**Kick-off: fused switch plug for overhead busway**

Plants that run machines from overhead busway need to tap it at any door and feed one machine through a fused switch worked from the floor. We need such a plug: three poles, 240 V, 60 Hz, 30 A, motors up to 7.5 hp, indoors, 10 kA fault current behind class H fuses. Volume is 3,000 a year.

**Given by others**
- Duct: housing 168 mm high, 2 mm sheet; bars 6.35 mm thick at 36 mm centres, front edges 20 mm behind its face; a free slot 21 x 8 mm below each door; four 1/4 inch screw points, 230 mm apart and 97 mm above and below mid-height, 44 mm behind the face.
- Fuses 14.3 x 50.8 mm, changed from the front.
- Conduit 1/2, 3/4 and 1 inch; wire 14 to 6 AWG.
- Padlock shackle 6 mm.

**Targets**
- Contacts make and break at their own speed, however slowly the user pulls. Open gap at least 16 mm per pole in total.
- A hook stick with a 28 mm hook works it, with at most 100 N. It survives 200 N, even with contacts welded.
- When ON, the cover can't be opened, and the plug can't be fitted or pulled off. With the cover open it can't be switched ON. It can be padlocked OFF.
- Earth touches at least 5 mm before any phase.
- Between poles, 19 mm through air and 32 mm over surfaces; 12 mm through air to earthed metal.
- At most 7 kg, for one installer on a ladder, and 360 mm along the duct, handle included.
- Works cost 110 dollars, with 80,000 dollars for all tooling.

We have sheet-metal, press, machining, welding, moulding and finishing shops, and regular suppliers of castings, forgings, extrusions, springs, platings, plastics and standard hardware.

---

**What the pull from the floor means**

Two hand loads size the drive. In normal use the stick may need 100 N. With welded contacts it may give 200 N, and everything from eye to contact must survive that. The contacts must also ignore the hand's speed, so the hand may only charge a spring, and the spring must move the contacts.

**One row per pole**

Each pole runs along the duct: finger, switch, fuse, cable lug. The duct's 36 mm pitch then carries through the whole plug without crossing conductors, and the fuses and lug screws face the open cover.

A single break needs the full 16 mm gap at one place. My contacts use 16.2 mm of stroke for lead-in and wipe, so a single break would travel about 32 mm and need a flexible conductor. A bridge that breaks at both ends gives 2 x 8.8 mm in a 25 mm stroke, with no braid.

**Handle on the cover, mechanism in the box**

Driving the contacts straight from the handle is simplest, but lets a slow hand draw an arc. Putting the snap mechanism on the cover also fails: opening the cover would part it from the contacts, and nothing would hold them OFF. So the cover's share of the drive is just the handle on its pivot, a drive bracket and a fork pin. The mechanism lies on the bottom wall, where 25 mm is free below the moulded base.

The handle turns 52 degrees. After 11.5 degrees of free play its pin meets a horn on the rocker and turns it against the toggle spring. The spring is 2.5 mm wire, 14 mm mean diameter, nine coils: 81,500 x 2.5^4 / (8 x 14^3 x 9) = 16 N/mm. That gives about 185 N at the stops and 280 N at dead centre. Seven degrees past dead centre the rocker's fork strikes the bail, a welded crank that carries all three heads. Until then the contacts have not moved.

**How long a handle**

At the start the spring acts 16.9 mm from the rocker's axis and the horn 34 mm: 185 x 16.9 / 34 = 92 N at the pin. The pin then pushes about 48 mm below the handle's axis and the eye is 82 mm from it, so the eye needs about 55 N. With friction I estimate 65 to 90 N. At 90 N the torque is 7.4 N·m, so 100 N asks for at least 74 mm of lever. The width limit would allow about 120 mm. I take 82 mm, with 31 mm eyes.

**When the contacts are welded**

200 N at the eye gives 200 x 82 / 48.5 = 338 N at the fork pin. The 8 mm horn takes it 21 mm above the rocker: 338 x 21.3 / 50 = 144 MPa. Horns, posts and pins that are welded are S355, which yields at 355 MPa and welds well; the loose turned pieces are free-cutting steel. The torque crosses the cover through two spigoted spacers, so the handle's screws only clamp.

**Contacts**

The bridge's legs enter between two silvered copper prongs, so a fault current spreads the legs and presses them on. Each leg is deflected 0.9 mm: 3 x 130,000 x 0.546 x 0.9 / 23^3 = 16 N. It wipes for 10 mm. Beryllium copper keeps this spring force. Its narrowest section, beside the screw hole, is 8.1 mm², or 3.7 A/mm².

The duct fingers are beryllium copper too: two leaves stand 2.6 mm apart and spread over the 6.35 mm bar. Fuse clips are tinned phosphor bronze, with end stops that leave the fuse 2 mm of play. At each bolted terminal on the base a sleeve nut reaches through the deck, so the joint clamps metal on metal.

**Keeping the poles apart**

Base and heads are BMC, a thermoset that stands arcs and heat. Barriers 26 mm high rise above the fuses. Each head and its guide walls part its two arcs from the next pole's. Shrouds carry the live fingers 13 mm beyond the steel back. A fibre shield covers the line terminals, which stay live at OFF.

**Interlocks that use the same motion**

- A sector of the drive bracket passes behind a tab of the left wall from 3 degrees off OFF, and blocks the cover.
- When the cover opens, a spring-loaded pawl drops into the rocker and holds it OFF.
- The bail swings a hook that reaches through the duct's free slot. At ON its barb lies behind the duct's wall; if the plug is not yet on, the hook's tip butts on that wall.
- At OFF a padlock passes through the handle and a slotted bracket.

**Fit on the duct**

The flanges stand 172 mm apart inside, 2 mm clear on each side of the duct. Two bowed stainless springs inside them meet the duct about 30 mm before the plug is home. The fingers reach the bars at 18 mm, so earth leads by 12 mm.

**Mass and cost choose the steelwork**

The enclosure and flanges use roughly 0.3 m² of sheet. At 2 mm instead of 1.5 they would gain 0.3 x 0.0005 x 7,850 = 1.2 kg and pass 7 kg. So it is 1.5 mm, with a 3 mm plate behind the handle's pivot.

A drawn or die-cast box would need large tools, which 3,000 a year repays slowly. I keep the tooling money for what needs it: moulds for base and head, and dies for the contact pieces, the ground springs, the fibre shield, the handle and the head hooks. The rest follows from that:
- Box, end walls and cover are turret-punched, folded and spot-welded. This asks for one thickness, one fold radius and corner reliefs.
- Flanges, hinge leaves, latch and mechanism plates are laser-cut, then bent where needed. Both bail cheeks are one blank.
- One prong, turned round, serves line and load.
- Posts, bushes and spacers are turned from stock bar.
- Lugs are sawn from one extruded section and drilled.
- Base and heads are compression-moulded, with draft and no undercuts.

Fuses, screws, nuts, washers, rivets, clips, hinge pins, studs and the cover's earth wire are bought.

**Order of assembly**

1. Weld and paint the enclosure, with earth spots masked. Weld and plate the mechanism's pieces.
2. Rivet in the ground springs; fit the earth lug.
3. Bolt the conductors to the base and screw it in from behind.
4. Build the mechanism and heads on the bench, slide the unit in from the front, then screw and pin it.
5. Build up the cover with handle and drive.
6. Fit the fuses, hang the cover on its pins and connect its earth wire.

**Check against the brief**

- Own-speed switching: met by layout; speed to be tested.
- Open gap 16 mm: met, 17.6 mm.
- 28 mm hook: met, eyes 31 mm.
- Pull of 100 N: to be tested; estimate 65 to 90 N.
- 200 N: to be tested. The horn reaches 144 MPa, but I haven't worked out the stop rivet's seat in the 1.5 mm cover, which must come before the test.
- Interlocks and padlock: met by geometry, with 9.5 mm holes for the 6 mm shackle; to be tried on a duct.
- Earth 5 mm first: met, 12 mm.
- Air between poles 19 mm: not shown. Fuse clips stand about 19.6 mm apart. The tips of neighbouring fingers come closer once the bars spread them: with a flare of 4 mm they would keep only about 18.5 mm. So they flare 3.6 mm: 18.5 + 2 x 0.4 = 19.3 mm. Tolerances of flare and bars can use up that 0.3 mm and must be summed before release. Whether the spread tips keep 19 mm, and still find the bars, is to be tried on a duct.
- Surfaces 32 mm: met, 33 mm. The shortest path runs round the barriers' ends, between the cable lugs. Barriers that ended 2.4 mm past the lugs would give only about 22 mm, so they run 12 mm past them: 2 x √(12² + 8.7²) + 3.6 = 33 mm. That takes cable room, and leaves 44 mm to the right wall.
- Air to earthed metal 12 mm: met at the plug's own steel, 13 mm along the shrouds; to be tested at the duct's door, whose opening I don't have and must ask for. The live bridge screws end 3.3 mm from the steel head hooks, 2.7 mm of it solid moulding, which needs a voltage test.
- Mass 7 kg: met, about 6.3 kg.
- Width 360 mm: met, 320 mm with the handle level.
- Duct's screw points: met, slots 230 mm apart, 97 mm from mid-height and 44 mm behind the face.
- Fuses, conduit and wire: met. Clips suit 14.3 x 50.8 mm, knockouts are 22.2, 28.2 and 34.9 mm, and 7 mm lug bores pass 6 AWG, about 4.7 mm bare. Heating and 10 kA: to be tested.
- Motors to 7.5 hp: not shown. They run at about 22 A, but draw about 127 A when stalled. Breaking that is to be tested, and the fuses' curve checked against the start.
- Cost and tooling: not costed; parts and tools must be priced against 110 and 80,000 dollars.

I accept one trade-off: the lipped cover has no gasket, so the plug is for indoor use only. The mechanism depends on grease, and that stays open: dry pivots could slow the snap or take the pull past 100 N, so a grease and its renewal must be settled.

Welded contacts can stop the handle about 12 degrees short of OFF. From the floor that can pass for OFF while the machine is live, so before release the plug must be made to show the contacts' true position to the user below. That need is missed, and the model has nothing for it yet. I still have to work out a flag that the bail drives, large enough to read from the floor, and a window for it that keeps arc gases in.

design.py (build123d, millimetres) builds the pieces and their assembly, and ends with product, the parts list, where each made piece names the folder of its shop programs. Its other words: bodies: what moves as one, the first standing still; joins: how the copies of a body hold; joints: a tree, each at 0 in the pose drawn; after: joints that move first; holds_by: the pair that keeps a setting, or hand, or load; stops: copies that meet at the end of a range; couples: gears, screws, belts and cables; followers: pushed along until they touch; springs: their two ends; cables: drawn only; order: each copy with the way it comes from, and how far; show: about six seconds of the product at work; stands: false if it is held, hung or bolted down; mounted: what a wall, door or bench holds; pushed: stays until it is moved on; bends: pressed aside as the other moves; part_of: the larger machine; limbs: a latch, tab or flap that bends as part of its piece; yearly: how many are made in a year; spec: the ratings, loads, sizes and flows of such a product; turn: leaves its place by turning; tools: tool points with their payload. Part 1 of 2:

FILE: design.py
"""Fusible busway switch plug: three poles, 30 A, 240 V, standing at OFF.

x runs from the middle of the cover, y back from its face, z up from its middle.
"""
from math import atan2, cos, degrees, dist, radians, sin, tan

from build123d import *

# Enclosure
T = 1.5                                     # sheet, and its inside bend radius
BEND = 2 * T                                # outside bend radius
WIDTH, HEIGHT, DEPTH = 280, 170, 155
LIP, LIP_GAP, CORNER_GAP = 16, 1, 0.5
FRONT = T + LIP_GAP                         # the box's front edge
WALL_X, WALL_Z = WIDTH / 2 - FRONT, HEIGHT / 2 - FRONT
INSIDE_X, INSIDE_Z, INSIDE_Y = WALL_X - T, WALL_Z - T, DEPTH - T
WELD_LAP = 22
END_HEIGHT, END_FLANGE, END_FRONT = 162, 13.5, 5.5
END_KNOCKOUT, END_KNOCKOUT_AT = 28.2, (100, 0)      # for 3/4 inch conduit in the right wall
PEG_D, PEG_Y, PEG_Z, SHEAR = 5, 130, 70, 0.6
CATCH_Z, CATCH_REACH = (8, 58), 22          # interlock tab
KNOCKOUT_X, KNOCKOUT_Y, KNOCKOUT_H, KNOCKOUT_TIE = 103, 112, 1.2, 4
KNOCKOUTS = {1: 34.9, -1: 22.2}             # for 1 inch conduit on top; for 1/2 inch below
FLANGE_Z, FLANGE_TOP, FLANGE_Y, FLANGE_FOOT = 87.5, 103.5, 204, 60
SLOT_X, SLOT_Z, SLOT = (-112, 118), 97, (11, 7)     # for the duct's 1/4 inch screws
DIMPLE_AT, DIMPLE_D, DIMPLE_H = (-47.5, 66), 12, 2
PLATE_X, PLATE, PLATE_T, PLATE_RIVET, PLATE_EDGE = 32.5, (41, 119), 0.5, 2.5, 4
PLATE_HOLES = [(i * (PLATE[0] / 2 - PLATE_EDGE), k * (PLATE[1] / 2 - PLATE_EDGE)) for i in (1, -1) for k in (1, -1)]
LOCK_X, LOCK_Z, LOCK_SLOPE, LOCK_LENGTH, LOCK_FOOT = -28, (-17, 11), 45, 28, 20
SHACKLE, SHACKLE_AT = (17, 12), (15.5, -18)  # a slot behind the handle's outer hole at OFF, for a 6 mm shackle
LATCH_X, LATCH_SLOT = -126, (7.5, 17)
LATCH_T, LATCH_W, LATCH_NOSE = 1.2, 14, (7.2, 9)
LATCH_LEAF, LATCH_ROOT, LATCH_LAP = 24, 130, 15     # so long that a pull on the cover doesn't draw it aside
LATCH_PRESS = 2.4                           # pressed by so many degrees it lets go
LEAF_T, KNUCKLE_R, HINGE_PIN = 2.5, 2.7, 5  # hinges
HINGE_X, HINGE_Y, HINGES = WIDTH / 2 + KNUCKLE_R, 22, (48, -48)
KNUCKLE_W, LEAF_W, LEAF_L, CURL, COVER_SWING = 34, 61, 30, 270, 195

# Handle
PIVOT_X, THROW = -68.5, 26                  # degrees to each side of level
HANDLE_T, HANDLE_W, HANDLE_L, HANDLE_END_R = 2.5, 45, 208, 30
HANDLE_SEAT, HANDLE_RISE, RAMP = 48, 27, 40
EYE_D, EYE_AT = 31, 82
LOCK_D, LOCK_ALONG, LOCK_ACROSS = 9.5, (7, 24), 15
PIP_AT = (13, -13)
PIVOT_D, PIVOT_HEAD = 10, (18, 1.5)
SCREW_AT, M4_CLEAR, M5_CLEAR = 15, 4.5, 5.5
STOP_AT, STOP_RIVET = 66.5, 8
PLAY, FLOAT = 0.2, 0.6                      # of a pin in a cut hole; between bent or welded pieces

# Drive on the cover
DRIVE_T, HUB_R, STOP_D, STOP_L = 4, 24, 15, 11
SPACER_D, SPACER_BORE, SPIGOT_D, SPIGOT_L = 9, 4.2, 6, 2.2      # the spigots carry the handle's torque, the screws only clamp
DOUBLER, DOUBLER_T = (80, 100), 3
WASHER_T, WAVE = 2, (18, 10.5, 1.5)         # the room that a DIN 137 A10 fills: it is 0.8 thick, and 2 high when free
DRIVE_Y = T + DOUBLER_T + WAVE[2] + WASHER_T        # front face of the drive bracket
SPACER_L = WASHER_T + DRIVE_Y
GROOVE_W, PIN_END = 1.1, 2                  # for DIN 6799 clips; what stands beyond the groove
CLIPS = {10: (8, 16, 1), 8: (7, 14, 0.9), 5: (4, 9, 0.7)}     # by shaft: groove, outside, thickness
PIVOT_GRIP = HANDLE_T + SPACER_L + DRIVE_T + 2 * PLAY
PIVOT_L = PIVOT_GRIP + GROOVE_W + PIN_END
STOP_SECTOR, LOCK_SECTOR = (69, 229, 311), (56, 128, 170)     # radius, from, to
SUNK = 1                                    # rods and posts end so deep in their holes, for a plug weld
FORK_D, FORK_AT, FORK_TIP = 10, 50, 52      # the pin that works between the rocker's horns
SNAP = 11                                   # so far past level the handle lets the spring go
FORK_L = FORK_TIP - DRIVE_Y - SUNK

# Snap mechanism on the bottom wall. The handle takes the rocker over dead centre;
# the spring throws it on, and only then does its fork strike the bail
HOUSING_T = 3
HOUSING = [(-124, 13), (-50, 13), (-30, 43), (20, 43), (20, 145), (-8, 145), (-20, 132), (-92, 132), (-124, 60)]
HOUSING_SCREWS = [(-98, 48), (-48, 40), (-48, 118), (6, 108)]
FLOOR = HOUSING_T - INSIDE_Z
LEVER_T, LEVER_Z = 4, FLOOR + 4             # pawl and duct hook pass over the bail's cheek
ROCKER_AT, ROCKER_Z, ROCKER_THROW, ROCKER_R = (PIVOT_X, 60), LEVER_Z + PLAY, 38, 42
ROCKER_HUB, ROCKER_STOP, ROCKER_REACH, ROCKER_PRONG = (16, 18), 21, 53, 6.5
HORN_D, HORN_L, HORN_AT = 8, 31, 34
HORNS = (-58, -122, -160)                   # closing, opening; the third bars the cover if the switch is ON and the handle OFF
NOTCH, NOTCH_AT = (5, 9), 180 + ROCKER_THROW
CRANK, STRUT_T, STRUT_W, STRUT_EYE, STRUT_SEAT, STRUT_L = 22, 3, 10, 9, 17, 69
STRUT_Z = ROCKER_Z + LEVER_T + 2
ANCHOR_Y, ANCHOR = 138, (32, 24)            # front face of the tab that takes the spring; its width and height
TOGGLE_SPRING = (16.5, 2.5, 9, 56.5)         # outside, wire, active coils, free length
POST_D, POST_FOOT = 8, 12
# journal, foot, the foot's height, the journal's length up to the clip
ROCKER_POST = (10, 10, HOUSING_T - SUNK, ROCKER_HUB[1] + 2 * PLAY)
LEVER_POST = (POST_D, POST_FOOT, LEVER_Z + INSIDE_Z - SUNK, LEVER_T + 2 * PLAY)
STRUT_PIN = (POST_D, POST_FOOT, STRUT_Z - ROCKER_Z - SUNK, STRUT_T + 2 * PLAY)
PAWL_AT, PAWL_LIFT, PAWL_NOSE, PAWL_NOSE_R = (-112, 24), 13, 28, 4
PAWL_ARM = [(5, 6), (-1, 20), (-7, 28), (-8.5, 32), (-1, 33.5), (-2.5, 40), (-17.5, 36.5), (-15.5, 27), (-8, 19), (-8, 0)]
PAWL_SEAT, PAWL_TONGUE, PAWL_SPRING, PAWL_SPRING_L = (-8, 14), (7, 4), (8, 0.8, 4, 18), 11
PAWL_TAB = (20, 16)

# Bail
BAIL_Y, BAIL_THROW = 55, 30
HEAD_ARM, TAIL_ARM, TAIL_ANGLE, ROD_D, CHEEK_R, CHEEK_T, HOOK_PLAY = 26, 22, 70, 8, 9, 3, 1
PIN_D, PIN_L, PIN_HEAD = 10, 4.5, (14, 5)
CHEEKS = (FLOOR + FLOAT / 2, INSIDE_Z - PIN_L)      # their undersides; the bail hangs on the upper pin's head
ROD_L = CHEEKS[1] - CHEEKS[0] + CHEEK_T - 2 * SUNK
STROKE = 2 * HEAD_ARM * sin(radians(BAIL_THROW)) - HOOK_PLAY
BAIL_STOP = (10, HOUSING_T - SUNK + FLOAT / 2 + CHEEK_T)

# Interlock with the duct, whose housing is 168 high, has its face at y = 160 and a slot 21 x 8 below each door
DUCT_HOOK_AT, DUCT_HOOK_FORK = (6.5, 132), (49, 66.5, 6)      # the fork's root and tips, and its prongs' width
DUCT_HOOK = [(4, 0), (12, 8), (12, 32), (4, 54), (-14, 54), (-6, 32), (4, 32)]     # as it lies at ON
DUCT_SLOT, DUCT_SLOT_AT = (23, 6), (DUCT_HOOK_AT[0] + 14, LEVER_Z + LEVER_T / 2)

# Poles, with heights counted forward from the base's deck
PITCH = 36                                  # of the duct's bars
POLES = (PITCH, 0, -PITCH)
DECK_Y, DECK_T, RIB, DRAFT = 130, 4, 3.6, 0.5
BASE_X, BASE_W, BARRIER_H, KERB = (-103, 93), 3 * PITCH + RIB, 26, (3, 6)
HEAD_X, HEAD, HEAD_WALL, HEAD_ROOF, HEAD_LIFT = -24, (26, 32, 44), (2.5, 5), 12, 6
GUIDE_L, GUIDE_H, POST = HEAD[0] + 2 * (PLAY + RIB), 48, (4, 19, 31)
PRONG_T, PRONG_W, PRONG_H, PRONG_GAP, PRONG_REACH = 2, 14, 25, 13, 47
LINE_X = HEAD_X - PRONG_REACH
CLIP_X = (HEAD_X + PRONG_REACH, HEAD_X + PRONG_REACH + 35)
STRIP_T, BRIDGE_W, BRIDGE_L, BRIDGE_PRESS, BRIDGE_SLIT, BRIDGE_KEY = 0.8, 12.4, 23, 0.9, (1.2, 5), 2
BRIDGE_FLARE = [(0, 0), (1.1, 4.1), (2.5, 6.1)]     # from the knuckle: a ramp of 15 degrees, then a steeper tip
HOOK_T, HOOK_X, HOOK_Y, HOOK_FOOT, HOOK_SCREWS = 2, (-15, 12), -4, 15, [(-6.5, 5), (6.5, 5)]
HOOK_THROAT, HOOK_JAW = -7, (7, 13)         # x of the slot's end; x of the front jaw's tip, and its height over the rod
HOOK_H = DECK_Y - HEAD_LIFT - HEAD[2] - BAIL_Y - STROKE / 2
FUSE_D, FUSE_L, FERRULE_L, FUSE_H = 14.3, 50.8, 12.7, 12.8    # 250 V 30 A cartridge, holder 14x51
CLIP_L, CLIP_W, CLIP_H, CLIP_WRAP, CLIP_TAB, CLIP_PRESS, FUSE_END_PLAY = 12, 14.5, 19.1, 14, 7, 0.35, 1
FINGER_X, FINGER_T, FINGER_W, FINGER_SPAN, FINGER_L, FINGER_FLARE = -90, 1.5, 14, 20, 63, (3.6, 7)
FINGER_GAP, TONGUE_W = 2.6, 10              # grips a bar of the duct, 6.35 thick
WINDOW, SHROUD, SHROUD_OUT = (16, 22), (22, 28), 13
LUG, LUG_TANG, LUG_BORE, LUG_BORE_H = (12, 15, 18.5), (-7, 10), 7, 6.5    # 14 to 6 AWG; wider than the screw, which reaches its floor
LUG_SCREW_X = LUG_TANG[1] + LUG[0] / 2
BASE_SCREWS = [(x, y) for x in (-50, 72) for y in (-50, 50)]
SHIELD_SCREWS = [(-54, -PITCH / 2), (-54, PITCH / 2)]
DISC, SLEEVE_NUT = (9, 4.3, 1), (9, 3, 6.5)  # DIN 6796 M4; across flats, head and shank of the nuts that reach through the deck
SHIELD_T, BOSS_D, SMALL_PILOT, SMALL_CLEAR = 1.5, 10, 2.9, 3.9

# Earthing, on spots masked from paint
GROUND_T, GROUND_W, GROUND_RIVET, GROUND_PITCH, GROUND_Z = 0.5, 24, 3, 12, 70
GROUND_KNEE, GROUND_TIP = (180, 82.7), (203.3, 86)      # the tip rests behind the flange's bend, out of the duct's way
EARTH_AT, EARTH_PEG_H = (108, -50), 0.9
EARTH_PEGS = [(EARTH_AT[0] + side * (LUG[1] + PEG_D + FLOAT) / 2, EARTH_AT[1] + LUG_SCREW_X + 2) for side in (1, -1)]
BOND_X, BOND_Y, BOND_Z, BOND_LOOP = 118, 30, 40, -35    # studs on cover and right wall; the foot of their wire's loop
STUD_L, STUD_FLANGE, NUT_H, RING_T, RING_L, RING_BARREL = 10, (5.5, 0.8), 3.2, 1, 14, (5.6, 3.6, 6)
RING_H = STUD_FLANGE[1] + NUT_H             # each ring terminal lies between two nuts
WIRE_D, SLEEVE_T, SLEEVE_L = 4.5, 0.5, (4, 16)          # the sleeve's length on the barrel and on the wire

LOW = (Align.CENTER, Align.CENTER, Align.MIN)
HIGH = (Align.CENTER, Align.CENTER, Align.MAX)
OVER, ROUND, FLIP = Rot(0, 180, 0), Rot(0, 0, 180), Rot(180, 0, 0)


def strip(points, t=T, radii=None):
    """Section of a bent strip about its centre line; inside radii are one thickness unless given."""
    with BuildSketch() as section:
        with BuildLine():
            FilletPolyline(points, radius=[r + t / 2 for r in radii or [t] * (len(points) - 2)])
        trace(line_width=t)
    return section.sketch


def both_sides(half):
    """A centre line that is symmetric about its second axis."""
    return [(-u, v) for u, v in reversed(half)] + half


def span(u0, u1, v0, v1, mode=Mode.ADD):
    """A rectangle between given edges."""
    with Locations(((u0 + u1) / 2, (v0 + v1) / 2)):
        Rectangle(abs(u1 - u0), abs(v1 - v0), mode=mode)


def polar(r, angle):
    return r * cos(radians(angle)), r * sin(radians(angle))


def sector(r, start, end, inner=0):
    """A slice of a disc or ring."""
    with BuildSketch() as piece:
        with BuildLine():
            CenterArc((0, 0), r, start, end - start)
            Line(polar(r, start), polar(inner, start))
            Line(polar(r, end), polar(inner, end))
            if inner:
                CenterArc((0, 0), inner, start, end - start)
        make_face()
    return piece.sketch


def half_shear(face, d, t=T, h=SHEAR):
    """A disc pushed part of the way into the sheet, from a plane on its surface."""
    with Locations(face):
        Cylinder(d / 2, t + h, align=HIGH)
        Cylinder(d / 2, h, align=HIGH, mode=Mode.SUBTRACT)


def knockout(face, d):
    """A disc that is sheared through all round, and hangs on one tie."""
    tie = degrees(KNOCKOUT_TIE / d)
    half_shear(face, d, h=KNOCKOUT_H)
    extrude(face * sector(d / 2, tie, 360 - tie, d / 2 - 0.1), amount=T + KNOCKOUT_H, dir=-face.z_dir, mode=Mode.SUBTRACT)


def bearing(origin, point):
    return degrees(atan2(point[1] - origin[1], point[0] - origin[0]))


def arc_slot(r, middle, swing, pin):
    """For a fixed pin that it passes freely and meets at either end of a swing."""
    swing -= degrees(FLOAT / r)
    SlotArc(Edge.make_circle(r, start_angle=middle - swing, end_angle=middle + swing), pin + 2 * FLOAT, mode=Mode.SUBTRACT)


def behind(y):
    """The plane parallel to the cover at a depth y; it faces forward."""
    return Plane.XZ.offset(-y)


def upright(builder):
    """The faces that lie along the mould's pull."""
    return [face for face in builder.faces() if abs(face.normal_at().Z) < 0.01]


def pilot(d, depth):
    """A moulded blind hole for a tapping screw."""
    Cone(d / 2 - depth * tan(radians(DRAFT + 0.1)), d / 2, depth, align=HIGH, mode=Mode.SUBTRACT)


def make_box():
    x, y, z = INSIDE_X - T / 2, DEPTH - T / 2, WALL_Z - T / 2
    with BuildPart() as box:
        with BuildSketch(Plane.YZ):
            add(strip([(FRONT, z), (y, z), (y, -z), (FRONT, -z)]))
        extrude(amount=INSIDE_X - BEND, both=True)
        with BuildSketch(behind(FRONT)):    # flanges for the end walls
            for side in (1, -1):
                add(strip(both_sides([(x, side * z), (x, side * (WALL_Z - WELD_LAP))])))
        extrude(amount=-(DEPTH - FRONT - BEND - T))
        with BuildSketch(behind(DEPTH)):    # the back reaches the end walls
            Rectangle(2 * INSIDE_X, 2 * (WALL_Z - BEND - T))
        extrude(amount=T)
        with BuildSketch(behind(DEPTH)):
            with Locations((FINGER_X, 0)):
                Rectangle(SHROUD[0] + 2, 2 * PITCH + SHROUD[1] + 2)
            with Locations(BASE_SCREWS):
                Circle(M4_CLEAR / 2)
            with Locations((FINGER_X, 0)), GridLocations(GROUND_PITCH, 2 * GROUND_Z, 2, 2):
                Circle(GROUND_RIVET / 2 + PLAY)
            with Locations(EARTH_AT):
                Circle(4 / 2)               # clinch stud M4
            with Locations(DUCT_SLOT_AT):
                Rectangle(*DUCT_SLOT)
        extrude(amount=T, mode=Mode.SUBTRACT)
        with Locations((0, BAIL_Y, 0)):
            Hole(M5_CLEAR / 2)
        with Locations([(*at, -INSIDE_Z) for at in HOUSING_SCREWS]):
            Hole(M5_CLEAR / 2, T)
        with BuildSketch(Plane.YZ), Locations((PEG_Y, PEG_Z), (PEG_Y, -PEG_Z)):
            Circle(PEG_D / 2 + PLAY)
        extrude(amount=WALL_X, both=True, mode=Mode.SUBTRACT)
        for side, d in KNOCKOUTS.items():
            knockout(Plane((KNOCKOUT_X, KNOCKOUT_Y, side * WALL_Z), z_dir=(0, 0, side)), d)
        for u, v in EARTH_PEGS:             # keep the earth lug from turning
            half_shear(Plane((u, DEPTH, v), z_dir=(0, 1, 0)), PEG_D, h=EARTH_PEG_H)
    return box.part


def end_wall(section, conduit=0):
    """Outer face at x = 0. Its pegs locate it for welding."""
    with BuildPart() as wall:
        with BuildSketch():
            add(section)
        extrude(amount=END_HEIGHT / 2, both=True)
        with BuildSketch(Plane.XY.offset(CATCH_Z[0])):      # seats the cover; on the left it catches the interlock
            add(strip([(T / 2, LIP), (T / 2, 1.5 * T), (CATCH_REACH, 1.5 * T)]))
        extrude(amount=CATCH_Z[1] - CATCH_Z[0])
        for z in (PEG_Z, -PEG_Z):
            half_shear(Plane((0, PEG_Y, z), z_dir=(-1, 0, 0)), PEG_D)
        if conduit:
            knockout(Plane((0, *END_KNOCKOUT_AT), z_dir=(-1, 0, 0)), conduit)
    return wall.part


def make_left_wall():
    return end_wall(strip([(T / 2, END_FRONT), (T / 2, DEPTH - T / 2), (-END_FLANGE, DEPTH - T / 2)]))


def make_right_wall():
    with BuildSketch() as section:
        span(0, T, END_FRONT, DEPTH)
    return end_wall(section.sketch, END_KNOCKOUT)


def make_mounting_flange():
    foot, web, lip = DEPTH + T / 2, FLANGE_Z - T / 2, FLANGE_Y - T / 2
    with BuildPart() as flange:
        with BuildSketch(Plane.YZ):
            add(strip([(foot, FLANGE_FOOT), (foot, web), (lip, web), (lip, FLANGE_TOP)]))
        extrude(amount=WALL_X, both=True)
        with BuildSketch(behind(FLANGE_Y)):
            with Locations([(x, SLOT_Z) for x in SLOT_X]):
                SlotOverall(*SLOT)
            with Locations((FINGER_X, GROUND_Z)), GridLocations(GROUND_PITCH, 0, 2, 1):
                Circle(GROUND_RIVET / 2 + PLAY)
        extrude(amount=FLANGE_Y, mode=Mode.SUBTRACT)
    return flange.part


def make_lower_flange():
    """The upper one's mirror image, so that their slots stand in line. The duct hook passes its foot"""
    with BuildPart() as flange:
        add(make_mounting_flange().mirror(Plane.XY))
        with BuildSketch(behind(DEPTH)), Locations(DUCT_SLOT_AT):
            Rectangle(DUCT_SLOT[0] + 1, DUCT_SLOT[1] + 1)
        extrude(amount=-T, mode=Mode.SUBTRACT)
    return flange.part


def pivot_holes(play):
    """For the handle's pin and the swing of its two spacers."""
    with BuildSketch() as holes:
        Circle((PIVOT_D + play) / 2)
        for angle in (90, 270):
            SlotArc(Edge.make_circle(SCREW_AT, start_angle=angle - THROW - 2, end_angle=angle + THROW + 2), SPACER_D + 1)
    return holes.sketch


def make_cover():
    x, z = (WIDTH - T) / 2, (HEIGHT - T) / 2
    with BuildPart() as cover:
        with BuildSketch():
            add(strip(both_sides([(x, T / 2), (x, LIP)])))
        extrude(amount=HEIGHT / 2 - BEND, both=True)
        with BuildSketch(Plane.YZ):
            add(strip([(LIP, z), (T / 2, z), (T / 2, -z), (LIP, -z)]))
        extrude(amount=WIDTH / 2 - BEND, both=True)
        with Locations((0, (LIP + BEND) / 2, 0)):           # the corners keep their reliefs and aren't welded shut
            with Locations((0, 0, z), (0, 0, -z)):
                Box(WIDTH, LIP - BEND, T)
            with Locations((x, 0, 0), (-x, 0, 0)):
                Box(T, LIP - BEND, HEIGHT - 2 * (T + CORNER_GAP))
        for level in HINGES:                # curled knuckles
            with BuildSketch(Plane((HINGE_X, HINGE_Y, level))):
                add(sector(KNUCKLE_R + T, 180 - CURL, 180, KNUCKLE_R))
                span(-KNUCKLE_R - T, -KNUCKLE_R, LIP - HINGE_Y, 0)
            extrude(amount=KNUCKLE_W / 2, both=True)
        with BuildSketch(Plane.XZ):
            with Locations((PIVOT_X, 0)):
                add(pivot_holes(1))
            with Locations((PIVOT_X, -STOP_AT)):
                Circle((STOP_RIVET + PLAY) / 2)
            with Locations([(PLATE_X + u, v) for u, v in PLATE_HOLES]):
                Circle((PLATE_RIVET + 0.1) / 2)
            with Locations((LATCH_X - LATCH_SLOT[0] / 2, 0)):
                Rectangle(*LATCH_SLOT)
        extrude(amount=-T, mode=Mode.SUBTRACT)
        for y, mode in ((0, Mode.ADD), (T, Mode.SUBTRACT)):     # dimple
            with Locations(behind(y)), Locations(DIMPLE_AT):
                Cone(DIMPLE_D / 2 + DIMPLE_H, DIMPLE_D / 2, DIMPLE_H, align=LOW, mode=mode)
    return cover.part


def make_pivot_plate():
    """The handle's bearing, which spreads its load into the cover"""
    with BuildPart() as plate:
        with BuildSketch():
            RectangleRounded(*DOUBLER, 6)
            add(pivot_holes(PLAY), mode=Mode.SUBTRACT)
        extrude(amount=DOUBLER_T)
    return plate.part


def make_hinge_leaf():
    """About its pin, along z"""
    with BuildPart() as leaf:
        with BuildSketch():
            add(sector(KNUCKLE_R + LEAF_T, 180, 180 + CURL, KNUCKLE_R))
            span(-KNUCKLE_R - LEAF_T, -KNUCKLE_R, 0, LEAF_L)
        extrude(amount=LEAF_W / 2, both=True)
        Box(14, 14, KNUCKLE_W + 2 * FLOAT, mode=Mode.SUBTRACT)
    return leaf.part


def make_latch():
    """A leaf on the left wall, masked from paint; its nose hooks over the cover and slopes for closing."""
    root, shank, hook = -INSIDE_X + LATCH_T / 2, LATCH_X - LATCH_T / 2 - 0.1, -LATCH_T / 2 - FLOAT
    nose = shank + LATCH_NOSE[0]
    with BuildPart() as latch:
        with BuildSketch():
            add(strip([(root, LATCH_ROOT + LATCH_LAP), (root, LATCH_ROOT), (shank, 10),
                       (shank, hook), (nose, hook), (shank - 0.5, hook - LATCH_NOSE[1])], LATCH_T))
        extrude(amount=LATCH_LEAF / 2, both=True)
        with BuildSketch(Plane.YZ):         # it narrows to pass the cover
            Polygon((-LIP, LATCH_W / 2), (LIP, LATCH_W / 2), (2 * LIP, LATCH_LEAF / 2), (-LIP, LATCH_LEAF / 2), align=None)
            mirror(about=Plane.XZ)
        extrude(amount=-WIDTH, mode=Mode.SUBTRACT)
        fillet(latch.faces().sort_by(Axis.Y)[0].edges().sort_by(SortBy.LENGTH)[:2], 3)
    return latch.part


def make_padlock_bracket():
    """Folded back over its welded foot, so that it lies under the handle's ramp at OFF."""
    turn = 180 - LOCK_SLOPE
    slope = Plane(Pos(0, BEND) * Rot(0, 0, LOCK_SLOPE) * Rot(-90, 0, 0))
    with BuildPart() as bracket:
        with BuildSketch(), Locations((0, BEND)):
            span(0, LOCK_FOOT, -BEND, -T)
            add(sector(BEND, 270 - turn, 270, T))
        extrude(amount=LOCK_Z[1] - LOCK_Z[0])
        with BuildSketch(slope.offset(T)):
            span(0, LOCK_LENGTH, 0, LOCK_Z[0] - LOCK_Z[1])
            with Locations(SHACKLE_AT):
                SlotOverall(*SHACKLE, mode=Mode.SUBTRACT)
        extrude(amount=T)
    return bracket.part


def make_rating_plate():
    with BuildPart() as plate:
        with BuildSketch():
            Rectangle(*PLATE)
            with Locations(PLATE_HOLES):
                Circle(PLATE_RIVET / 2 + PLAY, mode=Mode.SUBTRACT)
        extrude(amount=PLATE_T)
    return plate.part


def ramp_plane(side):
    """The front face of one of the handle's ramps, from its foot; x rises along it."""
    foot = HANDLE_SEAT / 2 - HANDLE_T / 2 * tan(radians(RAMP / 2))
    return Plane(Rot(0, 0, 90 - 90 * side) * Pos(foot, 0, HANDLE_T) * Rot(0, -RAMP, 0))


lock_holes = [ramp_plane(1).from_local_coords((u, v)) for u in LOCK_ALONG for v in (LOCK_ACROSS, -LOCK_ACROSS)]
pip = ramp_plane(-1).shift_origin(ramp_plane(-1).from_local_coords(PIP_AT))


def make_handle():
    low, high = HANDLE_T / 2, HANDLE_T / 2 + HANDLE_RISE
    knee = HANDLE_SEAT / 2 + HANDLE_RISE / tan(radians(RAMP))
    with BuildPart() as handle:
        with BuildSketch(Plane.XZ):
            add(strip(both_sides([(HANDLE_SEAT / 2, low), (knee, high), (HANDLE_L, high)]), HANDLE_T))
        extrude(amount=HANDLE_W / 2, both=True)
        with BuildSketch():
            SlotOverall(HANDLE_L, 2 * HANDLE_END_R)
            with GridLocations(2 * EYE_AT, 0, 2, 1):
                Circle(EYE_D / 2, mode=Mode.SUBTRACT)
            with GridLocations(0, 2 * SCREW_AT, 1, 2):
                Circle((SPIGOT_D + PLAY) / 2, mode=Mode.SUBTRACT)
            Circle((PIVOT_D + PLAY) / 2, mode=Mode.SUBTRACT)
        extrude(amount=2 * high, mode=Mode.INTERSECT)
        with Locations([ramp_plane(1).shift_origin(at) for at in lock_holes]):
            Hole(LOCK_D / 2, 2 * HANDLE_T)
        half_shear(pip, PEG_D, HANDLE_T)
    return handle.part


def clip_groove(d, z, width=GROOVE_W):
    """For a DIN 6799 clip, upward from z."""
    with Locations((0, 0, z)):
        Cylinder(d / 2, width, align=LOW, mode=Mode.SUBTRACT)
        Cylinder(CLIPS[d][0] / 2, width, align=LOW)


def make_pivot_pin():
    with BuildPart() as pin:
        Cylinder(PIVOT_HEAD[0] / 2, PIVOT_HEAD[1], align=LOW)
        Cylinder(PIVOT_D / 2, PIVOT_L, align=HIGH)
        ends = pin.edges().filter_by(GeomType.CIRCLE).sort_by(Axis.Z)
        chamfer([ends[0], ends[-1]], 0.6)
        clip_groove(PIVOT_D, -PIVOT_GRIP - GROOVE_W)
    return pin.part


def bush(d, bore, length):
    with BuildPart() as part:
        Cylinder(d / 2, length, align=LOW)
        Hole(bore / 2)
    return part.part


def bar(d, length):
    with BuildPart() as part:
        Cylinder(d / 2, length, align=LOW)
    return part.part


def post(d, foot, height, journal):
    """Stands on a plug-welded foot; a clip keeps its lever on."""
    with BuildPart() as part:
        Cylinder(foot / 2, height, align=LOW)
        Cylinder(d / 2, height + journal + GROOVE_W + PIN_END, align=LOW)
        chamfer(part.edges().sort_by(Axis.Z)[-1], 0.6)
        clip_groove(d, height + journal)
    return part.part


def coil(outside, wire, length):
    return bush(outside, outside - 2 * wire, length)


def make_spacer():
    with BuildPart() as spacer:
        Cylinder(SPACER_D / 2, SPACER_L)
        Cylinder(SPIGOT_D / 2, SPACER_L + 2 * SPIGOT_L)
        Hole(SPACER_BORE / 2)
    return spacer.part


def make_stop_bush():
    return bush(STOP_D, STOP_RIVET + PLAY, STOP_L)


def make_drive_bracket():
    """As it lies with the handle level; front face at z = 0."""
    with BuildPart() as bracket:
        with BuildSketch():
            Circle(HUB_R)
            add(sector(*LOCK_SECTOR))       # passes behind the end wall's tab
            add(sector(*STOP_SECTOR))
            arc_slot(STOP_AT, 270, THROW, STOP_D)
            Circle((PIVOT_D + PLAY) / 2, mode=Mode.SUBTRACT)
            with Locations((0, -FORK_AT)):
                Circle((FORK_D + PLAY) / 2, mode=Mode.SUBTRACT)
            with GridLocations(0, 2 * SCREW_AT, 1, 2):
                Circle((SPIGOT_D + PLAY) / 2, mode=Mode.SUBTRACT)
        extrude(amount=-DRIVE_T)
    return bracket.part


def make_fork_pin():
    return bar(FORK_D, FORK_L)


def on_bail(arm, angle):
    return Vector(0, BAIL_Y) + Vector(polar(arm, angle))


# Places in plan, at OFF and at ON
head_rod = [on_bail(HEAD_ARM, 180 + turn) for turn in (BAIL_THROW, -BAIL_THROW)]
tail_rod = [on_bail(TAIL_ARM, TAIL_ANGLE + turn) for turn in (BAIL_THROW, -BAIL_THROW)]
hook_turn = [bearing(DUCT_HOOK_AT, tuple(rod)) for rod in tail_rod]
crank = Vector(ROCKER_AT) + Vector(polar(CRANK, 90 - ROCKER_THROW))
anchor = (ROCKER_AT[0], ANCHOR_Y + HOUSING_T / 2)
STRUT_ANGLE = bearing(tuple(crank), anchor)
SPRING_L = round((ANCHOR_Y - crank.Y + TOGGLE_SPRING[0] / 2 * cos(radians(STRUT_ANGLE))) / sin(radians(STRUT_ANGLE)) - STRUT_SEAT, 1)
# One pin stops the bail both ways: the tail arm meets it at OFF, the head arm at ON.
chord = (tail_rod[0] - head_rod[1]) / 2
bail_stop = head_rod[1] + chord + Vector(-chord.Y, chord.X).normalized() * ((CHEEK_R + BAIL_STOP[0] / 2) ** 2 - chord.length ** 2) ** 0.5
lever_posts = [PAWL_AT, DUCT_HOOK_AT, (ROCKER_AT[0], ROCKER_AT[1] - ROCKER_STOP)]
pawl_seat = (PAWL_AT[0] + PAWL_SEAT[0], PAWL_AT[1] + PAWL_SEAT[1])


def make_spring_housing():
    """The mechanism's chassis; underside at z = 0. The bail's lower screw passes through it and locates it."""
    t, tab = HOUSING_T, pawl_seat[0] - PAWL_SPRING_L - HOUSING_T / 2
    with BuildPart() as housing:
        with BuildSketch() as outline:
            Polygon(*HOUSING, align=None)
            fillet(outline.vertices(), t)
            for places, d in (([ROCKER_AT], ROCKER_POST[1]), (lever_posts, POST_FOOT), ([bail_stop], BAIL_STOP[0]), ([(0, BAIL_Y)], 5)):
                with Locations(places):
                    Circle((d + PLAY) / 2, mode=Mode.SUBTRACT)
            with Locations(HOUSING_SCREWS):
                Circle(5 / 2, mode=Mode.SUBTRACT)           # M5
        extrude(amount=t)
        with BuildSketch(Plane.YZ.offset(anchor[0])):       # tab for the toggle spring
            add(strip([(ANCHOR_Y - 3 * t, t / 2), (anchor[1], t / 2), (anchor[1], ANCHOR[1])], t))
        extrude(amount=ANCHOR[0] / 2, both=True)
        with BuildSketch(behind(ANCHOR_Y)), Locations((anchor[0], STRUT_Z + STRUT_T / 2 + INSIDE_Z)):
            Rectangle(STRUT_W + 3 * FLOAT, STRUT_T + FLOAT)
        extrude(amount=-t, mode=Mode.SUBTRACT)
        with BuildSketch(behind(pawl_seat[1])):             # tab for the pawl's spring
            add(strip([(tab + 4 * t, t / 2), (tab, t / 2), (tab, PAWL_TAB[1])], t))
        extrude(amount=PAWL_TAB[0] / 2, both=True)
    return housing.part


def make_rocker_post():
    return post(*ROCKER_POST)


def make_lever_post():
    return post(*LEVER_POST)


def make_strut_pin():
    return post(*STRUT_PIN)


def make_stop_pin():
    return bar(*BAIL_STOP)


def make_rocker():
    """As it lies at dead centre. Its fork is wider than the bail's rod by the lost motion."""
    closing, opening = bearing(ROCKER_AT, tuple(head_rod[1])) - ROCKER_THROW, bearing(ROCKER_AT, tuple(head_rod[0])) + ROCKER_THROW
    mouth = sector(2 * ROCKER_REACH, closing, opening, dist(ROCKER_AT, (0, BAIL_Y)) - HEAD_ARM - 1)
    with BuildPart() as rocker:
        with BuildSketch():
            add(sector(ROCKER_REACH, closing, opening))
            offset(amount=ROD_D / 2 + ROCKER_PRONG)
            Circle(ROCKER_REACH, mode=Mode.INTERSECT)
            add(sector(ROCKER_R, NOTCH_AT - 2 * ROCKER_THROW - 8, closing + 360))   # the pawl rides on this rim
            SlotCenterPoint((0, CRANK / 2), (0, CRANK), 2 * (STRUT_EYE + 1))
            Circle(ROCKER_HUB[0])
            add(offset(mouth, (ROD_D + FLOAT) / 2, mode=Mode.PRIVATE), mode=Mode.SUBTRACT)
            arc_slot(ROCKER_STOP, 270, ROCKER_THROW, POST_D)
            with PolarLocations(ROCKER_R, 1, NOTCH_AT):     # for the pawl
                Rectangle(2 * NOTCH[0], NOTCH[1], mode=Mode.SUBTRACT)
            for places, d in (([(0, 0)], ROCKER_HUB[0]), ([polar(HORN_AT, angle) for angle in HORNS], HORN_D), ([(0, CRANK)], POST_FOOT)):
                with Locations(places):
                    Circle((d + PLAY) / 2, mode=Mode.SUBTRACT)
        extrude(amount=LEVER_T)
    return rocker.part


def make_rocker_hub():
    return bush(ROCKER_HUB[0], ROCKER_POST[0] + PLAY, ROCKER_HUB[1])


def make_horn():
    return bar(HORN_D, HORN_L)


def make_strut():
    """Carries the toggle spring. Its eye is long, so that it can be swung down over its pin."""
    with BuildPart() as strut:
        with BuildSketch():
            span(-STRUT_EYE - 1, STRUT_SEAT, -STRUT_EYE, STRUT_EYE)
            span(0, STRUT_L, -STRUT_W / 2, STRUT_W / 2)
            fillet(vertices().group_by(Axis.X)[0], STRUT_EYE - 1)
            fillet(vertices().group_by(Axis.X)[-1], 2)
            SlotCenterPoint((-0.25, 0), (0, 0), POST_D + PLAY, mode=Mode.SUBTRACT)
        extrude(amount=STRUT_T)
    return strut.part


def make_toggle_spring():
    """Pushes with about 185 N at the stops and 280 N at dead centre."""
    return coil(*TOGGLE_SPRING[:2], SPRING_L)


def make_pawl():
    """As the shut cover holds it by its nose. When the cover opens, its tooth drops into the rocker's notch and holds it OFF."""
    nose = Vector(PAWL_NOSE, T + PAWL_NOSE_R - PAWL_AT[1])
    with BuildPart() as pawl:
        with BuildSketch():
            Circle(POST_D + 1)
            Polygon(*PAWL_ARM, align=None)
            SlotCenterPoint(nose / 2, nose, 2 * PAWL_NOSE_R)
            with Locations(PAWL_SEAT):      # tongue for its spring
                Rectangle(2 * PAWL_TONGUE[0], PAWL_TONGUE[1])
            Circle((POST_D + PLAY) / 2, mode=Mode.SUBTRACT)
        extrude(amount=LEVER_T)
    return pawl.part


def make_pawl_spring():
    return coil(*PAWL_SPRING[:2], PAWL_SPRING_L)


def make_duct_hook():
    """As it lies at ON: its barb is behind the duct's wall, or else its tip butts on that wall. It also keys the plug."""
    root, tip, prong = DUCT_HOOK_FORK
    with BuildPart() as hook:
        with BuildSketch():
            with Locations(Rot(0, 0, hook_turn[1])):
                span(0, root, -POST_D + 2, POST_D - 2)
                span(root - 2 * prong, tip, -ROD_D / 2 - prong, ROD_D / 2 + prong)
                with Locations((tip, 0)):
                    SlotOverall(2 * (tip - root), ROD_D + FLOAT, mode=Mode.SUBTRACT)
            Circle(POST_D + 3)
            Polygon(*DUCT_HOOK, align=None)
            Circle((POST_D + PLAY) / 2, mode=Mode.SUBTRACT)
        extrude(amount=LEVER_T)
    return hook.part


def make_bail_cheek():
    """A bell crank: one rod moves the heads, the other the duct hook."""
    rods = [Vector(-HEAD_ARM, 0), Vector(polar(TAIL_ARM, TAIL_ANGLE))]
    with BuildPart() as cheek:
        with BuildSketch():
            Circle(PIN_D)
            for rod in rods:
                SlotCenterPoint(rod / 2, rod, 2 * CHEEK_R)
            Circle((PIN_D + PLAY) / 2, mode=Mode.SUBTRACT)
            with Locations(rods):
                Circle((ROD_D + PLAY) / 2, mode=Mode.SUBTRACT)
        extrude(amount=CHEEK_T)
    return cheek.part


def make_bail_rod():
    return bar(ROD_D, ROD_L)


def make_bail_pin():
    """Goes in from inside; a spanner holds it while its screw is driven."""
    with BuildPart() as pin:
        Cylinder(PIN_D / 2, PIN_L, align=LOW)
        chamfer(pin.edges().sort_by(Axis.Z)[0], 0.2)
        with BuildSketch(Plane.XY.offset(PIN_L)):
            RegularPolygon(PIN_HEAD[0] / 2, 6, major_radius=False)
        extrude(amount=PIN_HEAD[1])
        Hole(5 / 2)                         # M5
    return pin.part


def make_base():
    """Deck face at z = 0; the mould parts at the deck's back."""
    x0, x1 = BASE_X
    back, parting = INSIDE_Y - DECK_Y - DECK_T, Plane.XY.offset(-DECK_T)
    cell, poles = (PITCH - RIB) / 2, [(0, y) for y in POLES]
    windows = [(FINGER_X, y) for y in POLES]
    terminals = [(x, y) for x in (LINE_X, *CLIP_X) for y in POLES]
    with BuildPart() as front:
        with BuildSketch(parting):
            span(x0, x1, -BASE_W / 2, BASE_W / 2)
            with Locations(windows):
                Rectangle(*WINDOW, mode=Mode.SUBTRACT)
        extrude(amount=DECK_T)
        with BuildSketch():                 # a cell round each line terminal, barriers between the fuses
            span(x0, HEAD_X, -BASE_W / 2, BASE_W / 2)
            with Locations(poles):
                span(x0 + RIB, HEAD_X, -cell, cell, Mode.SUBTRACT)
            with GridLocations(0, PITCH, 1, 2):
                span(HEAD_X, x1 - 1, -RIB / 2, RIB / 2)     # well past the lugs, for the path over the deck
            with Locations(SHIELD_SCREWS):
                Circle(BOSS_D / 2)
        extrude(amount=BARRIER_H)
        with BuildSketch(), Locations((HEAD_X, 0)):         # guides for the heads, slotted for the prongs
            Rectangle(GUIDE_L, BASE_W)
            with Locations(poles):
                Rectangle(GUIDE_L - 2 * RIB, 2 * cell, mode=Mode.SUBTRACT)
                Rectangle(GUIDE_L, PRONG_W + 2 * PLAY, mode=Mode.SUBTRACT)
        extrude(amount=GUIDE_H)
        with BuildSketch(), Locations([(HEAD_X, y) for y in POLES]):    # posts between line and load prongs
            Rectangle(*POST[:2])
        extrude(amount=POST[2])
        with BuildSketch(), Locations([(HEAD_X, y) for y in POLES]):    # their plinths space the prongs
            Rectangle(PRONG_GAP, POST[1] - 2)
        extrude(amount=KERB[1])
        with BuildSketch(), Locations(poles):               # kerbs keep clips and lugs from turning
            with GridLocations(0, LUG[1] + KERB[0] + FLOAT, 1, 2):
                span(CLIP_X[0] - CLIP_L / 2, CLIP_X[1] + LUG_SCREW_X + LUG[0] / 2, -KERB[0] / 2, KERB[0] / 2)
        extrude(amount=KERB[1])
        draft(upright(front), parting, DRAFT)
    with BuildPart() as rear:
        with BuildSketch(parting):          # skirt, ribs and screw bosses
            span(x0, x1, -BASE_W / 2, BASE_W / 2)
            with Locations(poles):
                span(FINGER_X + SHROUD[0] / 2, x1 - RIB, -cell, cell, Mode.SUBTRACT)
            with Locations(BASE_SCREWS):
                Circle(BOSS_D / 2)
            with Locations(windows):
                Rectangle(*WINDOW, mode=Mode.SUBTRACT)
        extrude(amount=-back)
        with BuildSketch(parting), Locations(windows):      # shrouds through the box's back
            Rectangle(*SHROUD)
            Rectangle(*WINDOW, mode=Mode.SUBTRACT)
        extrude(amount=-(back + T + SHROUD_OUT))
        draft(upright(rear), parting, -DRAFT)
    with BuildPart() as base:
        add([front.part, rear.part])
        with BuildSketch(parting), Locations(terminals):    # nut traps
            Circle(15 / 2)
            RegularPolygon((SLEEVE_NUT[0] + PLAY) / 2, 6, major_radius=False, mode=Mode.SUBTRACT)
        extrude(amount=-SLEEVE_NUT[1])
        with Locations(terminals):
            Hole((SLEEVE_NUT[2] + PLAY) / 2, DECK_T)
        with Locations([(x, y, BARRIER_H) for x, y in SHIELD_SCREWS]):
            pilot(SMALL_PILOT, 9)
        with Locations([Pos(x, y, -DECK_T - back) * FLIP for x, y in BASE_SCREWS]):
            pilot(3.6, 12.5)
    return base.part


def make_line_shield():
    with BuildPart() as shield:
        with BuildSketch() as outline:
            span(BASE_X[0], HEAD_X - GUIDE_L / 2 - PLAY, -BASE_W / 2, BASE_W / 2)
            fillet(outline.vertices(), 2)
            with Locations(SHIELD_SCREWS):
                Circle(SMALL_CLEAR / 2, mode=Mode.SUBTRACT)
        extrude(amount=SHIELD_T)
    return shield.part


def make_head():
    """An arc chamber, open toward the base; rim at z = 0."""
    with BuildPart() as head:
        with BuildSketch():
            RectangleRounded(*HEAD[:2], 3)
        extrude(amount=HEAD[2], taper=DRAFT)
        with BuildSketch():
            RectangleRounded(HEAD[0] - 2 * HEAD_WALL[0], HEAD[1] - 2 * HEAD_WALL[1], 1.5)
        extrude(amount=HEAD[2] - HEAD_ROOF - BRIDGE_KEY, taper=DRAFT, mode=Mode.SUBTRACT)
        Box(BRIDGE_W + 2, PRONG_W + PLAY, HEAD[2] - HEAD_ROOF, align=LOW, mode=Mode.SUBTRACT)     # a seat that keeps the bridge square
        with Locations(Pos(0, 0, HEAD[2] - HEAD_ROOF) * FLIP):
            pilot(SMALL_PILOT, 9.3)
        with Locations([(x, y, HEAD[2]) for x, y in HOOK_SCREWS]):
            pilot(SMALL_PILOT, 8.6)
    return head.part


def make_head_hook():
    (left, right), (tip, jaw) = HOOK_X, HOOK_JAW
    with BuildPart() as hook:
        with BuildSketch(Plane.YZ.offset(left)):
            add(strip([(HOOK_Y + HOOK_FOOT, HOOK_T / 2), (HOOK_Y, HOOK_T / 2), (HOOK_Y, HOOK_H + jaw)], HOOK_T))
        extrude(amount=right - left)
        with BuildSketch(Plane.XZ), Locations((right, HOOK_H)):     # open-sided slot for the bail
            SlotOverall(2 * (right - HOOK_THROAT), ROD_D + HOOK_PLAY + 0.1)
            span(tip - right, 0, 0, jaw)
        extrude(amount=HOOK_FOOT, mode=Mode.SUBTRACT)
        with Locations(HOOK_SCREWS):
            Hole(SMALL_CLEAR / 2)
    return hook.part


def make_bridge():
    """Enters between the prongs, so that a fault current presses it on to them; its knuckles are drawn as they stand free."""
    knuckle = PRONG_GAP / 2 + BRIDGE_PRESS - STRIP_T / 2
    half = [((BRIDGE_W - STRIP_T) / 2, -STRIP_T / 2), *[(knuckle - u, -BRIDGE_L - v) for u, v in BRIDGE_FLARE]]
    with BuildPart() as bridge:
        with BuildSketch(Plane.XZ):
            add(strip(both_sides(half), STRIP_T, [2 * STRIP_T] * 6))
        extrude(amount=PRONG_W / 2, both=True)
        with BuildSketch(Plane.XY.offset(-BRIDGE_SLIT[1])):  # each leg touches with two fingers
            Rectangle(HEAD[0], BRIDGE_SLIT[0])
        extrude(amount=-HEAD[2], mode=Mode.SUBTRACT)
        Hole(SMALL_CLEAR / 2)
    return bridge.part


def make_prong():
    """The load prong, from the middle of its post; turned round, it is the line prong."""
    x = (PRONG_GAP + PRONG_T) / 2
    with BuildPart() as prong:
        with BuildSketch(Plane.XZ):
            add(strip([(x, PRONG_H), (x, PRONG_T / 2), (PRONG_REACH + PRONG_W / 2, PRONG_T / 2)], PRONG_T))
        extrude(amount=PRONG_W / 2, both=True)
        with Locations((PRONG_REACH, 0)):
            Hole(M4_CLEAR / 2)
    return prong.part


def make_finger():
    """Two leaves that grip a bar of the duct, on a tongue that is bolted to the line prong."""
    knuckle, reach = (FINGER_GAP + FINGER_T) / 2, LINE_X - FINGER_X
    half = [((FINGER_SPAN - FINGER_T) / 2, FINGER_T / 2), (knuckle, -FINGER_L), (knuckle + FINGER_FLARE[0], -FINGER_L - FINGER_FLARE[1])]
    with BuildPart() as finger:
        with BuildSketch(Plane.YZ):
            add(strip(both_sides(half), FINGER_T, [2 * FINGER_T] * 4))
        extrude(amount=FINGER_W / 2, both=True)
        with BuildSketch():
            span(0, reach + PRONG_W / 2, -TONGUE_W / 2, TONGUE_W / 2)
            with Locations((reach, 0)):
                Circle(M4_CLEAR / 2, mode=Mode.SUBTRACT)
        extrude(amount=FINGER_T)
    return finger.part


def make_fuse_clip():
    """Cradles a ferrule of a 14.3 x 50.8 fuse; the tab is its end stop."""
    belly = (FUSE_D + STRIP_T) / 2 / cos(radians(CLIP_WRAP)) - CLIP_PRESS
    inward, along = polar(0.3 * FUSE_D, 90 - CLIP_WRAP)
    half = [(CLIP_W / 2, STRIP_T / 2), (belly - inward, FUSE_H - along), (belly, FUSE_H), (belly - inward, FUSE_H + along), (belly, CLIP_H)]
    radii = [2 * STRIP_T, FUSE_D / 2, 2 * STRIP_T, 2 * STRIP_T]
    stop = (FUSE_L - CLIP_X[1] + CLIP_X[0] + STRIP_T) / 2 + FUSE_END_PLAY
    with BuildPart() as clip:
        with BuildSketch(Plane.YZ):
            add(strip(both_sides(half), STRIP_T, radii + radii[::-1]))
        extrude(amount=CLIP_L / 2, both=True)
        with BuildSketch(Plane.XZ):
            add(strip([(0, STRIP_T / 2), (stop, STRIP_T / 2), (stop, FUSE_H)], STRIP_T, [3 * STRIP_T]))
        extrude(amount=CLIP_TAB / 2, both=True)
        Hole(4.4 / 2)
    return clip.part


def make_lug():
    with BuildPart() as lug:
        with BuildSketch(Plane.XZ):
            span(*LUG_TANG, 0, PRONG_T)
            span(LUG_TANG[1], LUG_TANG[1] + LUG[0], 0, LUG[2])
        extrude(amount=LUG[1] / 2, both=True)
        Hole(M4_CLEAR / 2)
        with BuildSketch(Plane.YZ.offset(LUG_TANG[1])), Locations((0, LUG_BORE_H)):
            Circle(LUG_BORE / 2)
        extrude(amount=LUG[0], mode=Mode.SUBTRACT)
        with Locations((LUG_SCREW_X, 0, LUG[2])):
            Hole(6 / 2, LUG[2] - LUG_BORE_H)                # M6
    return lug.part


def make_ground_spring():
    """A bow in the upper flange; it rubs the duct's side before the fingers reach the bars."""
    foot, leg = DEPTH + T + GROUND_T / 2, FLANGE_Z - T - GROUND_T / 2
    with BuildPart() as spring:
        with BuildSketch(Plane.YZ):
            add(strip([(foot, FLANGE_FOOT + 2), (foot, leg), GROUND_KNEE, GROUND_TIP], GROUND_T, [4 * GROUND_T, 20 * GROUND_T]))
        extrude(amount=GROUND_W / 2, both=True)
        with Locations(behind(DEPTH)), Locations((0, GROUND_Z)), GridLocations(GROUND_PITCH, 0, 2, 1):
            Hole((GROUND_RIVET + PLAY) / 2)
    return spring.part


# Bought parts
def screw(d, length, head_d, head_h, slot=0, key=0):
    with BuildPart() as part:
        Cylinder(head_d / 2, head_h, align=LOW)
        fillet(part.edges().sort_by(Axis.Z)[-1], 0.6 * head_h)
        Cylinder(d / 2, length, align=HIGH)
        if slot:
            with Locations((0, 0, head_h)):
                Box(head_d, slot, head_h, mode=Mode.SUBTRACT)
        if key:
            with BuildSketch(Plane.XY.offset(head_h)):
                RegularPolygon(key / 2, 6, major_radius=False)
            extrude(amount=-2, mode=Mode.SUBTRACT)
    return part.part


def rivet(d, grip):
    with BuildPart() as part:
        with BuildSketch(Plane.XZ):
            with BuildLine():
                Polyline((0.875 * d, 0), (d / 2, 0), (d / 2, -grip), (0.875 * d, -grip))
                TangentArc((0, 0.6 * d), (0.875 * d, 0), tangent=(1, 0))
                TangentArc((0, -grip - 0.6 * d), (0.875 * d, -grip), tangent=(1, 0))
                Line((0, 0.6 * d), (0, -grip - 0.6 * d))
            make_face()
        revolve(axis=Axis.Z)
    return part.part


def make_nut():
    with BuildPart() as nut:
        with BuildSketch():
            RegularPolygon(7 / 2, 6, major_radius=False)
            Circle(4 / 2, mode=Mode.SUBTRACT)
        extrude(amount=NUT_H)
    return nut.part


def make_sleeve_nut():
    """Its shank meets the conductor, so that no plastic lies in the joint."""
    flats, head, shank = SLEEVE_NUT
    with BuildPart() as nut:
        with BuildSketch():
            RegularPolygon(flats / 2, 6, major_radius=False)
        extrude(amount=-head)
        Cylinder(shank / 2, DECK_T, align=LOW)
        Hole(4 / 2)
    return nut.part


def e_clip(shaft):
    groove, outside, t = CLIPS[shaft]
    with BuildPart() as clip:
        with BuildSketch():
            Circle(outside / 2)
            Circle(groove / 2, mode=Mode.SUBTRACT)
            span(0, outside, -0.425 * groove, 0.425 * groove, Mode.SUBTRACT)
        extrude(amount=t)
    return clip.part


def make_hinge_pin():
    with BuildPart() as pin:
        Cylinder(8 / 2, 2, align=HIGH)
        Cylinder(HINGE_PIN / 2, LEAF_W + 4, align=LOW)
        clip_groove(HINGE_PIN, LEAF_W + 2 * PLAY, 0.8)
    return pin.part


def make_weld_stud():
    with BuildPart() as stud:
        Cylinder(STUD_FLANGE[0] / 2, STUD_FLANGE[1], align=LOW)
        Cylinder(4 / 2, STUD_L, align=LOW)
    return stud.part


def make_ring_terminal():
    outside, bore, length = RING_BARREL
    with BuildPart() as ring:
        with BuildSketch():
            Circle(8 / 2)
            span(0, RING_L - length + 1, -2, 2)
            Circle(4.3 / 2, mode=Mode.SUBTRACT)
        extrude(amount=RING_T)
        with BuildSketch(Plane.YZ.offset(RING_L)), Locations((0, outside / 2)):
            Circle(outside / 2)
            Circle(bore / 2, mode=Mode.SUBTRACT)
        extrude(amount=-length)
    return ring.part


def make_wire_sleeve():
    """As shrunk; the barrel's mouth is at z = 0."""
    with BuildPart() as sleeve:
        Cylinder(RING_BARREL[0] / 2 + SLEEVE_T, SLEEVE_L[0], align=HIGH)
        Cone(RING_BARREL[0] / 2 + SLEEVE_T, WIRE_D / 2 + SLEEVE_T, SLEEVE_L[1], align=LOW)
        Cylinder(RING_BARREL[0] / 2, SLEEVE_L[0], align=HIGH, mode=Mode.SUBTRACT)
        Hole(WIRE_D / 2)
    return sleeve.part


def make_fuse():
    with BuildPart() as fuse:
        Cylinder(FUSE_D / 2 - 0.4, FUSE_L)
        with Locations((0, 0, (FUSE_L - FERRULE_L) / 2), (0, 0, (FERRULE_L - FUSE_L) / 2)):
            Cylinder(FUSE_D / 2, FERRULE_L)
    return fuse.part


# Places
MID = Pos(0, 0, FLANGE_TOP)                 # the lower flange stands on z = 0


def facing(x, y, z):
    """A place whose own z points out of the cover."""
    return MID * Pos(x, y, z) * Rot(90, 0, 0)


def at(x, y, z):
    return [x, y, z + FLANGE_TOP]


def on_strut(length):
    return at(*(crank + Vector(*polar(length, STRUT_ANGLE), STRUT_Z + STRUT_T / 2)))

bonds = [Plane(at(BOND_X, T, BOND_Z), (0, 0, -1), (0, 1, 0)), Plane(at(INSIDE_X, BOND_Y, BOND_Z), (0, 0, -1), (-1, 0, 0))]
mouths = [seat.from_local_coords((RING_L, 0, RING_H + RING_BARREL[0] / 2)) for seat in bonds]
cover_wire, wall_wire = [[[x, y, z], [x, y, z - SLEEVE_L[1]]] for x, y, z in mouths]

if __name__ == "__main__":
    hub = facing(PIVOT_X, 0, 0) * Rot(0, 0, -THROW)
    bail = MID * Pos(0, BAIL_Y) * Rot(0, 0, BAIL_THROW)
    rocker = MID * Pos(*ROCKER_AT, ROCKER_Z) * Rot(0, 0, -ROCKER_THROW)
    strut = MID * Pos(crank.X, crank.Y, STRUT_Z) * Rot(0, 0, STRUT_ANGLE)
    sunk = MID * Pos(0, 0, SUNK - INSIDE_Z)
    hinges = [MID * Pos(HINGE_X, HINGE_Y, z) * turn * Pos(0, 0, -LEAF_W / 2) for z, turn in zip(HINGES, (FLIP, Location()))]
    deck = facing(0, DECK_Y, 0)
    heads = [deck * Pos(HEAD_X, y, HEAD_LIFT + STROKE) for y in POLES]
    roofs = [place * Pos(0, 0, HEAD[2] - HEAD_ROOF) for place in heads]
    floors = [MID * turn * Pos(0, BAIL_Y, -INSIDE_Z) for turn in (Location(), OVER)]
    grounds = [MID * Pos(FINGER_X, 0, 0) * turn for turn in (Location(), OVER)]
    earth = facing(EARTH_AT[0], INSIDE_Y, EARTH_AT[1]) * Rot(0, 0, 90)
    lugs = [deck * Pos(CLIP_X[1], y) for y in POLES] + [earth]
    rings = [seat.location * Pos(0, 0, RING_H) for seat in bonds]
    earth_tops = [earth * Pos(0, 0, PRONG_T)] + [place * Pos(0, 0, RING_T) for place in rings]
    screws = [hub * Pos(0, y) for y in (SCREW_AT, -SCREW_AT)]
    tops = earth_tops + [place * Pos(0, 0, -DRIVE_Y - DRIVE_T) * FLIP for place in screws]
    terminals = [(x, y, PRONG_T + t) for x, t in ((LINE_X, FINGER_T), (CLIP_X[0], STRIP_T), (CLIP_X[1], STRIP_T)) for y in POLES]
    horn, leaf, cheek, rod = make_horn(), make_hinge_leaf(), make_bail_cheek(), make_bail_rod()
    head, hook, bridge, prong, finger = make_head(), make_head_hook(), make_bridge(), make_prong(), make_finger()
    clip, lug, ground, spacer, pin = make_fuse_clip(), make_lug(), make_ground_spring(), make_spacer(), make_bail_pin()
    nut, fuse, small_screw, spring_washer = make_nut(), make_fuse(), screw(3.5, 9.5, 6.6, 2.9), bush(*DISC)
    assembly = Compound(children=[
        MID * make_box(),  # Box-1
        MID * Pos(-WALL_X, 0, 0) * make_left_wall(),  # Left wall-1
        MID * Pos(WALL_X, 0, 0) * OVER * make_right_wall(),  # Right wall-1
        MID * make_mounting_flange(),  # Mounting flange-1
        MID * make_lower_flange(),  # Lower flange-1
        *[MID * Pos(HINGE_X, HINGE_Y, z) * leaf for z in HINGES],  # Hinge leaf
        MID * make_latch(),  # Latch-1
        MID * Pos(0, 0, -INSIDE_Z) * make_spring_housing(),  # Spring housing-1
        *[MID * Pos(*p, -WALL_Z) * FLIP * screw(5, 6, 9.5, 2.75, key=3) for p in HOUSING_SCREWS],  # Housing screw
        sunk * Pos(ROCKER_AT) * make_rocker_post(),  # Rocker post-1
        *[sunk * Pos(p) * make_lever_post() for p in lever_posts],  # Lever post
        sunk * Pos(bail_stop) * make_stop_pin(),  # Stop pin-1
